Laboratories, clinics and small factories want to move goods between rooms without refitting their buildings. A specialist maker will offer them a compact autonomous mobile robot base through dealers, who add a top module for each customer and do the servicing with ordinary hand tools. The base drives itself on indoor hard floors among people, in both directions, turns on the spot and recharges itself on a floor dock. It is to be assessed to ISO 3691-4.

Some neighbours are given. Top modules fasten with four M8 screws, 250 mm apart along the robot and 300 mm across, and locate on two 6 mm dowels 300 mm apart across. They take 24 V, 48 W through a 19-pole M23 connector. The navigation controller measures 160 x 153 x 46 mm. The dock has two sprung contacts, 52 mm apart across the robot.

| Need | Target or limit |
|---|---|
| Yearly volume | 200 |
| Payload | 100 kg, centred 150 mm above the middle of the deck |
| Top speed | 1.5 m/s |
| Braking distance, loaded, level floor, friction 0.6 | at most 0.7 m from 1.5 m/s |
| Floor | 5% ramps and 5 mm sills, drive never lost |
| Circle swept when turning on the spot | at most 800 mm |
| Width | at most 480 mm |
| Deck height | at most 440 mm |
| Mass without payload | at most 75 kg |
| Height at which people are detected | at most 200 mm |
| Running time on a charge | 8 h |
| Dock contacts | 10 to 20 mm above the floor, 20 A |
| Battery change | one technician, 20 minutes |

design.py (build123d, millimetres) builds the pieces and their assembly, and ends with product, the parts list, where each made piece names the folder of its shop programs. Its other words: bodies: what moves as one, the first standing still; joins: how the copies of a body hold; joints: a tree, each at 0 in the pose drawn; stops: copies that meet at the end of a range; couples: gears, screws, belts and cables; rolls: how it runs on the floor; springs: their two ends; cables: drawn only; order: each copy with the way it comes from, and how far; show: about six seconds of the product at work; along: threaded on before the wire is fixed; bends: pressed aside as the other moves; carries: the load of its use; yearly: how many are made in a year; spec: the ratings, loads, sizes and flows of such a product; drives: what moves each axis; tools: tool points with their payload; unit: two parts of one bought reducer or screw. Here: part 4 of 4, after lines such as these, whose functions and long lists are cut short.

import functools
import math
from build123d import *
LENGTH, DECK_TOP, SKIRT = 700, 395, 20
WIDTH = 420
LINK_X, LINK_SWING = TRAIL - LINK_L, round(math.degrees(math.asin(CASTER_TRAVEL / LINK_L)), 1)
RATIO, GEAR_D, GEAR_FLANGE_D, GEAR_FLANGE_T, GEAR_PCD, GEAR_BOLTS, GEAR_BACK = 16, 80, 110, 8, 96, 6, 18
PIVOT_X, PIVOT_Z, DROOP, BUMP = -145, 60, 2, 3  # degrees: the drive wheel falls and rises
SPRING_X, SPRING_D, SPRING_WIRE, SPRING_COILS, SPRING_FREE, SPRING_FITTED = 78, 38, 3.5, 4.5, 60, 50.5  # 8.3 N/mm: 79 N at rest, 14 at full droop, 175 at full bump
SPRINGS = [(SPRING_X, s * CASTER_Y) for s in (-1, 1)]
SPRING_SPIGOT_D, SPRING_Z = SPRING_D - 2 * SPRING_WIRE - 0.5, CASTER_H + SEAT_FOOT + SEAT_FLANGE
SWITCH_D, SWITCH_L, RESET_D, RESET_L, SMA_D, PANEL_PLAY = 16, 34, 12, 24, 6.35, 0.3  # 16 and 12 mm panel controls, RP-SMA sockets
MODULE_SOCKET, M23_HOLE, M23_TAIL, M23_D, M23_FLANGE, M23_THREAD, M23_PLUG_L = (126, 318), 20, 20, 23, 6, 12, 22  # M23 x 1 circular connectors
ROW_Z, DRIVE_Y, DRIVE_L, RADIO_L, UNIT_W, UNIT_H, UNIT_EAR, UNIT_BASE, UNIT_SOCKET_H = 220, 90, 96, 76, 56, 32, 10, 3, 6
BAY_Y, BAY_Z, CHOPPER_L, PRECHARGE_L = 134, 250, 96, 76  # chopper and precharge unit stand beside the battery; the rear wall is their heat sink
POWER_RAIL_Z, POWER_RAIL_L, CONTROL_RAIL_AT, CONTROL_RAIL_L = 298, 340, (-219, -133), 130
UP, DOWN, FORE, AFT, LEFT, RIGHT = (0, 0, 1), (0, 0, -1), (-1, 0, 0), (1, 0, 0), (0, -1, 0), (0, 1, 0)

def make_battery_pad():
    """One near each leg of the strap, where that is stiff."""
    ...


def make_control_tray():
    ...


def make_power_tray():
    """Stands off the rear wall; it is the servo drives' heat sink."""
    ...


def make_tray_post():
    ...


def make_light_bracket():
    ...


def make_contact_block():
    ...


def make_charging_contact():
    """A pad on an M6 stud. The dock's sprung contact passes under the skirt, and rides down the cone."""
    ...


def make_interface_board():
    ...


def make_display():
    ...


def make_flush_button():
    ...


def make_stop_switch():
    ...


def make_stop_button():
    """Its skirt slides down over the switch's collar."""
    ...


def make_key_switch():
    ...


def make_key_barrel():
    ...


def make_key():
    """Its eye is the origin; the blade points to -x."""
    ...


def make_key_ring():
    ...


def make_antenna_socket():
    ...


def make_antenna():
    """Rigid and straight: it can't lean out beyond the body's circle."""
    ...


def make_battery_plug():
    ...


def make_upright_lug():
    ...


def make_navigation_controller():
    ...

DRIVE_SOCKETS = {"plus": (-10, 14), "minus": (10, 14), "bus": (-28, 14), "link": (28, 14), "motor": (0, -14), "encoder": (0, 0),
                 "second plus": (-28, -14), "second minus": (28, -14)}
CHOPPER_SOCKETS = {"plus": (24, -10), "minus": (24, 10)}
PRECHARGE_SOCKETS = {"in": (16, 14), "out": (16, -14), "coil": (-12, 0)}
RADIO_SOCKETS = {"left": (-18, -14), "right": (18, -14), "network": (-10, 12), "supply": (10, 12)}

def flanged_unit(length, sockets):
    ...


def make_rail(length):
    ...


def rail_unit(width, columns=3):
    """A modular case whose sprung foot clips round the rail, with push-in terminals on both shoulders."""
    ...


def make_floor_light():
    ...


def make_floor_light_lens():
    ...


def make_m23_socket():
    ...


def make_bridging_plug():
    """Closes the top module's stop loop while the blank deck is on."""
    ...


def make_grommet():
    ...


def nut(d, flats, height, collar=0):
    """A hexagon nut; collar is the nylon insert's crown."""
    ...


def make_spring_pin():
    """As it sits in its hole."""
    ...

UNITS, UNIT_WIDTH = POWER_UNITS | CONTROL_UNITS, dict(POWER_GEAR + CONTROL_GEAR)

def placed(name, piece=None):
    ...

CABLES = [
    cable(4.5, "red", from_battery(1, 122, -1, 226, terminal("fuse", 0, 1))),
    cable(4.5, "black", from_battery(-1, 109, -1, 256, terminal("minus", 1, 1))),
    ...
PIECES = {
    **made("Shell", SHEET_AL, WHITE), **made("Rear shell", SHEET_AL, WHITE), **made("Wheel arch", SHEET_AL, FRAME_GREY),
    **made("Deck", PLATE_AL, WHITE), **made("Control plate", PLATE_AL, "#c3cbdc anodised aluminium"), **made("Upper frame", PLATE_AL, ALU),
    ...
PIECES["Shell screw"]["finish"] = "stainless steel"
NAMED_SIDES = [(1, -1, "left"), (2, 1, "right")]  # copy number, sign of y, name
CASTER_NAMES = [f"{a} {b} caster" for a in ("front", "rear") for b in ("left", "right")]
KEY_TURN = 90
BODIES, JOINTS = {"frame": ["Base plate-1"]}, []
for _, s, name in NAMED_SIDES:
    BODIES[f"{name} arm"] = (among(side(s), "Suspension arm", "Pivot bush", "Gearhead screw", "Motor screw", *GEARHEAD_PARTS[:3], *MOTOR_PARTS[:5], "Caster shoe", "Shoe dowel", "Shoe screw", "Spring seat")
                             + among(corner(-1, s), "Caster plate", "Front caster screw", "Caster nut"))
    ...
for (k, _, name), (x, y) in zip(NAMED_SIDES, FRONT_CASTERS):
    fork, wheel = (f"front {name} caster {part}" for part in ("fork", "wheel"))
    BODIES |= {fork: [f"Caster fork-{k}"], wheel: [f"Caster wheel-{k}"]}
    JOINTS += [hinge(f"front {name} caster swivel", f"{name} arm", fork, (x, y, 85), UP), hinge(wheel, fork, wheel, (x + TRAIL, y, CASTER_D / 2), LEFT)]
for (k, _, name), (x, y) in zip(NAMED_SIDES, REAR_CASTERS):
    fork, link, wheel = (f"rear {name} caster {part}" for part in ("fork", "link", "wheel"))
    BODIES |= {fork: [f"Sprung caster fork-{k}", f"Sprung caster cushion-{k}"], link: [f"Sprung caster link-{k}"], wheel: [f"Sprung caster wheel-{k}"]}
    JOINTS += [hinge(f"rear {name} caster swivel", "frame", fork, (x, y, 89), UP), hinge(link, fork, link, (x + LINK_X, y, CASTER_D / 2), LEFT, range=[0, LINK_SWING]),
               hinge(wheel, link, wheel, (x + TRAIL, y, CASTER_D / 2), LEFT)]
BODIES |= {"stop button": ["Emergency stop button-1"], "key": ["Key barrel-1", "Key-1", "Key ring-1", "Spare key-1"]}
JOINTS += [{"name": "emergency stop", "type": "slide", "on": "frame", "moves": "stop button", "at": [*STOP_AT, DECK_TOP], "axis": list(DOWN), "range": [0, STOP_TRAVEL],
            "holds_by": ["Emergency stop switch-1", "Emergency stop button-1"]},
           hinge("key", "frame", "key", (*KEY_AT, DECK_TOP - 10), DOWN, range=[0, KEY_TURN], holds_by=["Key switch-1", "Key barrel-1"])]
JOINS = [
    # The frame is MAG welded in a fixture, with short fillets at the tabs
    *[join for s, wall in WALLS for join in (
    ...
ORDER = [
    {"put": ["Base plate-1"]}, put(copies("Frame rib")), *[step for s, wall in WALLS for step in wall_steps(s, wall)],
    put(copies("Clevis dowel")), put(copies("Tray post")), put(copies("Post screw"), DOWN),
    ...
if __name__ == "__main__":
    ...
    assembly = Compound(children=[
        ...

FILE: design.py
        *placed("Battery pad", make_battery_pad()),  # Battery pad
        *placed("Battery plug", make_battery_plug()),  # Battery plug
        *placed("Contact block", make_contact_block()),  # Contact block
        *placed("Charging contact", make_charging_contact()),  # Charging contact
        *placed("Contact lug", make_upright_lug()),  # Contact lug
        *placed("Contact pin", make_spring_pin()),  # Contact pin
        *placed("Light bracket", make_light_bracket()),  # Light bracket
        *placed("Floor light", make_floor_light()),  # Floor light
        *placed("Floor light lens", make_floor_light_lens()),  # Floor light lens
        *placed("Control tray", make_control_tray()),  # Control tray
        *placed("Tray post", make_tray_post()),  # Tray post
        *placed("Navigation controller", make_navigation_controller()),  # Navigation controller
        *placed("Interface board", make_interface_board()),  # Interface board
        *placed("Control rail", make_rail(CONTROL_RAIL_L)),  # Control rail
        *placed("Safety controller", rail_unit(UNIT_WIDTH["safety"], 8)),  # Safety controller
        *placed("Network switch", rail_unit(UNIT_WIDTH["switch"])),  # Network switch
        *placed("Module relay", rail_unit(UNIT_WIDTH["module"], 2)),  # Module relay
        *placed("Power tray", make_power_tray()),  # Power tray
        *placed("Power rail", make_rail(POWER_RAIL_L)),  # Power rail
        *placed("Servo drive", flanged_unit(DRIVE_L, DRIVE_SOCKETS)),  # Servo drive
        *placed("Radio", flanged_unit(RADIO_L, RADIO_SOCKETS)),  # Radio
        *placed("Brake chopper", flanged_unit(CHOPPER_L, CHOPPER_SOCKETS)),  # Brake chopper
        *placed("Precharge unit", flanged_unit(PRECHARGE_L, PRECHARGE_SOCKETS)),  # Precharge unit
        *placed("Converter", rail_unit(UNIT_WIDTH["converter"])),  # Converter
        *placed("Main fuse", rail_unit(UNIT_WIDTH["fuse"])),  # Main fuse
        *placed("Converter fuse", rail_unit(UNIT_WIDTH["converter fuse"], 1)),  # Converter fuse
        *placed("Key fuse", rail_unit(UNIT_WIDTH["key fuse"], 2)),  # Key fuse
        *placed("Charge diode", rail_unit(UNIT_WIDTH["charge"])),  # Charge diode
        *placed("Brake relay", rail_unit(UNIT_WIDTH["brakes"])),  # Brake relay
        *placed("Minus block", rail_unit(UNIT_WIDTH["minus"], 5)),  # Minus block
        *placed("Terminal block", rail_unit(UNIT_WIDTH["plus"])),  # Terminal block
        *placed("Contactor", rail_unit(UNIT_WIDTH["main"], 4)),  # Contactor
        *placed("Rail end stop", rail_unit(UNIT_WIDTH["end"], 0)),  # Rail end stop
        *placed("Grommet", make_grommet()),  # Grommet
        *placed("Module socket", make_m23_socket()),  # Module socket
        *placed("Bridging plug", make_bridging_plug()),  # Bridging plug
        *placed("Charge socket", make_m23_socket()),  # Charge socket
        *placed("Charge socket nut", nut(M23_HOLE, 24, 3)),  # Charge socket nut
        *placed("Module socket nut", nut(M23_HOLE, 24, 3)),  # Module socket nut
        *placed("Display", make_display()),  # Display
        *placed("Emergency stop switch", make_stop_switch()),  # Emergency stop switch
        *placed("Emergency stop button", make_stop_button()),  # Emergency stop button
        *placed("Reset button", make_flush_button()),  # Reset button
        *placed("Release button", make_flush_button()),  # Release button
        *placed("Release button nut", nut(RESET_D, 14, 3)),  # Release button nut
        *placed("Reset button nut", nut(RESET_D, 14, 3)),  # Reset button nut
        *placed("Switch nut", nut(SWITCH_D, 19, 3)),  # Switch nut
        *placed("Key switch", make_key_switch()),  # Key switch
        *placed("Key barrel", make_key_barrel()),  # Key barrel
        *placed("Key ring", make_key_ring()),  # Key ring
        *placed("Key", make_key()),  # Key
        *placed("Spare key", make_key()),  # Spare key
        *placed("Antenna socket", make_antenna_socket()),  # Antenna socket
        *placed("Antenna socket nut", nut(SMA_D, 8, 3)),  # Antenna socket nut
        *placed("Antenna", make_antenna()),  # Antenna
        *placed("Shell screw"),  # Shell screw
        *placed("Shell clinch nut"),  # Shell clinch nut
        *placed("Upper frame screw"),  # Upper frame screw
        *placed("Upper frame clinch nut"),  # Upper frame clinch nut
        *placed("Control plate screw"),  # Control plate screw
        *placed("Display nut"),  # Display nut
        *placed("Panel screw"),  # Panel screw
        *placed("Panel clinch nut"),  # Panel clinch nut
        *placed("Arch ear screw"),  # Arch ear screw
        *placed("Arch foot screw"),  # Arch foot screw
        *placed("Arch clinch nut"),  # Arch clinch nut
        *placed("Lamp screw"),  # Lamp screw
        *placed("Lamp clinch nut"),  # Lamp clinch nut
        *placed("Caster screw"),  # Caster screw
        *placed("Front caster screw"),  # Front caster screw
        *placed("Shoe screw"),  # Shoe screw
        *placed("Caster nut"),  # Caster nut
        *placed("Clevis screw"),  # Clevis screw
        *placed("Spring post screw"),  # Spring post screw
        *placed("Spring cap screw"),  # Spring cap screw
        *placed("Pivot circlip"),  # Pivot circlip
        *placed("Gearhead screw"),  # Gearhead screw
        *placed("Motor screw"),  # Motor screw
        *placed("Wheel screw"),  # Wheel screw
        *placed("Scanner screw"),  # Scanner screw
        *placed("Scanner bracket screw"),  # Scanner bracket screw
        *placed("Scanner bracket clinch nut"),  # Scanner bracket clinch nut
        *placed("Battery tray screw"),  # Battery tray screw
        *placed("Strap screw"),  # Strap screw
        *placed("Contact thin nut"),  # Contact thin nut
        *placed("Contact nut"),  # Contact nut
        *placed("Contact block screw"),  # Contact block screw
        *placed("Light bracket screw"),  # Light bracket screw
        *placed("Floor light screw"),  # Floor light screw
        *placed("Post screw"),  # Post screw
        *placed("Post top screw"),  # Post top screw
        *placed("Control tray screw"),  # Control tray screw
        *placed("Control tray clinch nut"),  # Control tray clinch nut
        *placed("Controller screw"),  # Controller screw
        *placed("Board standoff"),  # Board standoff
        *placed("Board screw"),  # Board screw
        *placed("Control rail screw"),  # Control rail screw
        *placed("Control rail clinch nut"),  # Control rail clinch nut
        *placed("Power tray standoff"),  # Power tray standoff
        *placed("Power tray screw"),  # Power tray screw
        *placed("Power tray clinch nut"),  # Power tray clinch nut
        *placed("Unit screw"),  # Unit screw
        *placed("Bay unit screw"),  # Bay unit screw
        *placed("Bay clinch nut"),  # Bay clinch nut
        *placed("Power rail screw"),  # Power rail screw
    ])

product = {
    "name": "Autonomous mobile robot base",
    "yearly": 200,
    "pieces": PIECES, "bodies": BODIES, "joins": JOINS, "joints": JOINTS,
    "stops": [{"joint": joint, "at": at, "between": between} for k, _, name in NAMED_SIDES for joint, at, between in (
        (f"{name} suspension", DROOP, [f"Suspension arm-{k}", f"Buffer-{k}"]), (f"{name} suspension", -BUMP, [f"Spring seat-{k}", f"Buffer-{k + 2}"]),
        *[(f"rear {name} caster link", at, [f"Sprung caster link-{k}", f"Sprung caster fork-{k}"]) for at in (0, LINK_SWING)])],
    "springs": [{"copy": f"Rocker spring-{k}", "from": [f"{name} arm", [*at, SPRING_Z]], "to": ["frame", [*at, SPRING_Z + SPRING_FITTED]]} for (k, _, name), at in zip(NAMED_SIDES, SPRINGS)],
    "bends": [[f"Sprung caster cushion-{k}", f"Sprung caster link-{k}"] for k, _, _ in NAMED_SIDES],
    "couples": [{"follows": f"{name} rotor", "drive": f"{name} wheel", "ratio": RATIO, "between": [f"Gearhead input-{k}", f"Gearhead output-{k}"], "unit": True} for k, _, name in NAMED_SIDES],
    # 0.64 N m rated and 1.9 peak, through 16:1 at 93%; 980 degrees a second is 1.5 m/s
    "drives": [{"joint": f"{name} wheel", "by": [f"Motor stator-{k}", f"Motor rotor-{k}"], "rated": 9.5, "peak": 28, "speed": 980, "brake": True} for k, _, name in NAMED_SIDES],
    "rolls": {"along": list(FORE), "wheels": [[joint.format(name), f"{piece}-{k}"] for joint, piece in (
        ("{} wheel", "Tread"), ("front {} caster wheel", "Caster wheel"), ("rear {} caster wheel", "Sprung caster wheel")) for k, _, name in NAMED_SIDES]},
    "tools": [{"on": "Deck-1", "at": [0, 0, DECK_TOP], "payload_kg": 100}],
    "carries": [{"on": ["Deck-1"], "newtons": 1000}],
    "cables": CABLES,
    "order": ORDER,
    "show": [{"move": {"key": KEY_TURN}, "seconds": 0.4}, {"move": {"key": 0}, "light": True, "seconds": 0.4},
             {"move": {"roll": 700}, "seconds": 2.2},
             {"move": {f"{name} swivel": 180 for name in CASTER_NAMES}, "seconds": 0.8},
             {"move": {"roll": 0}, "seconds": 2.2}],
    "spec": {"size": [None, WIDTH, None], "grams": 60000, "volts": 25.2, "watts": 158, "run_hours": 8},
}
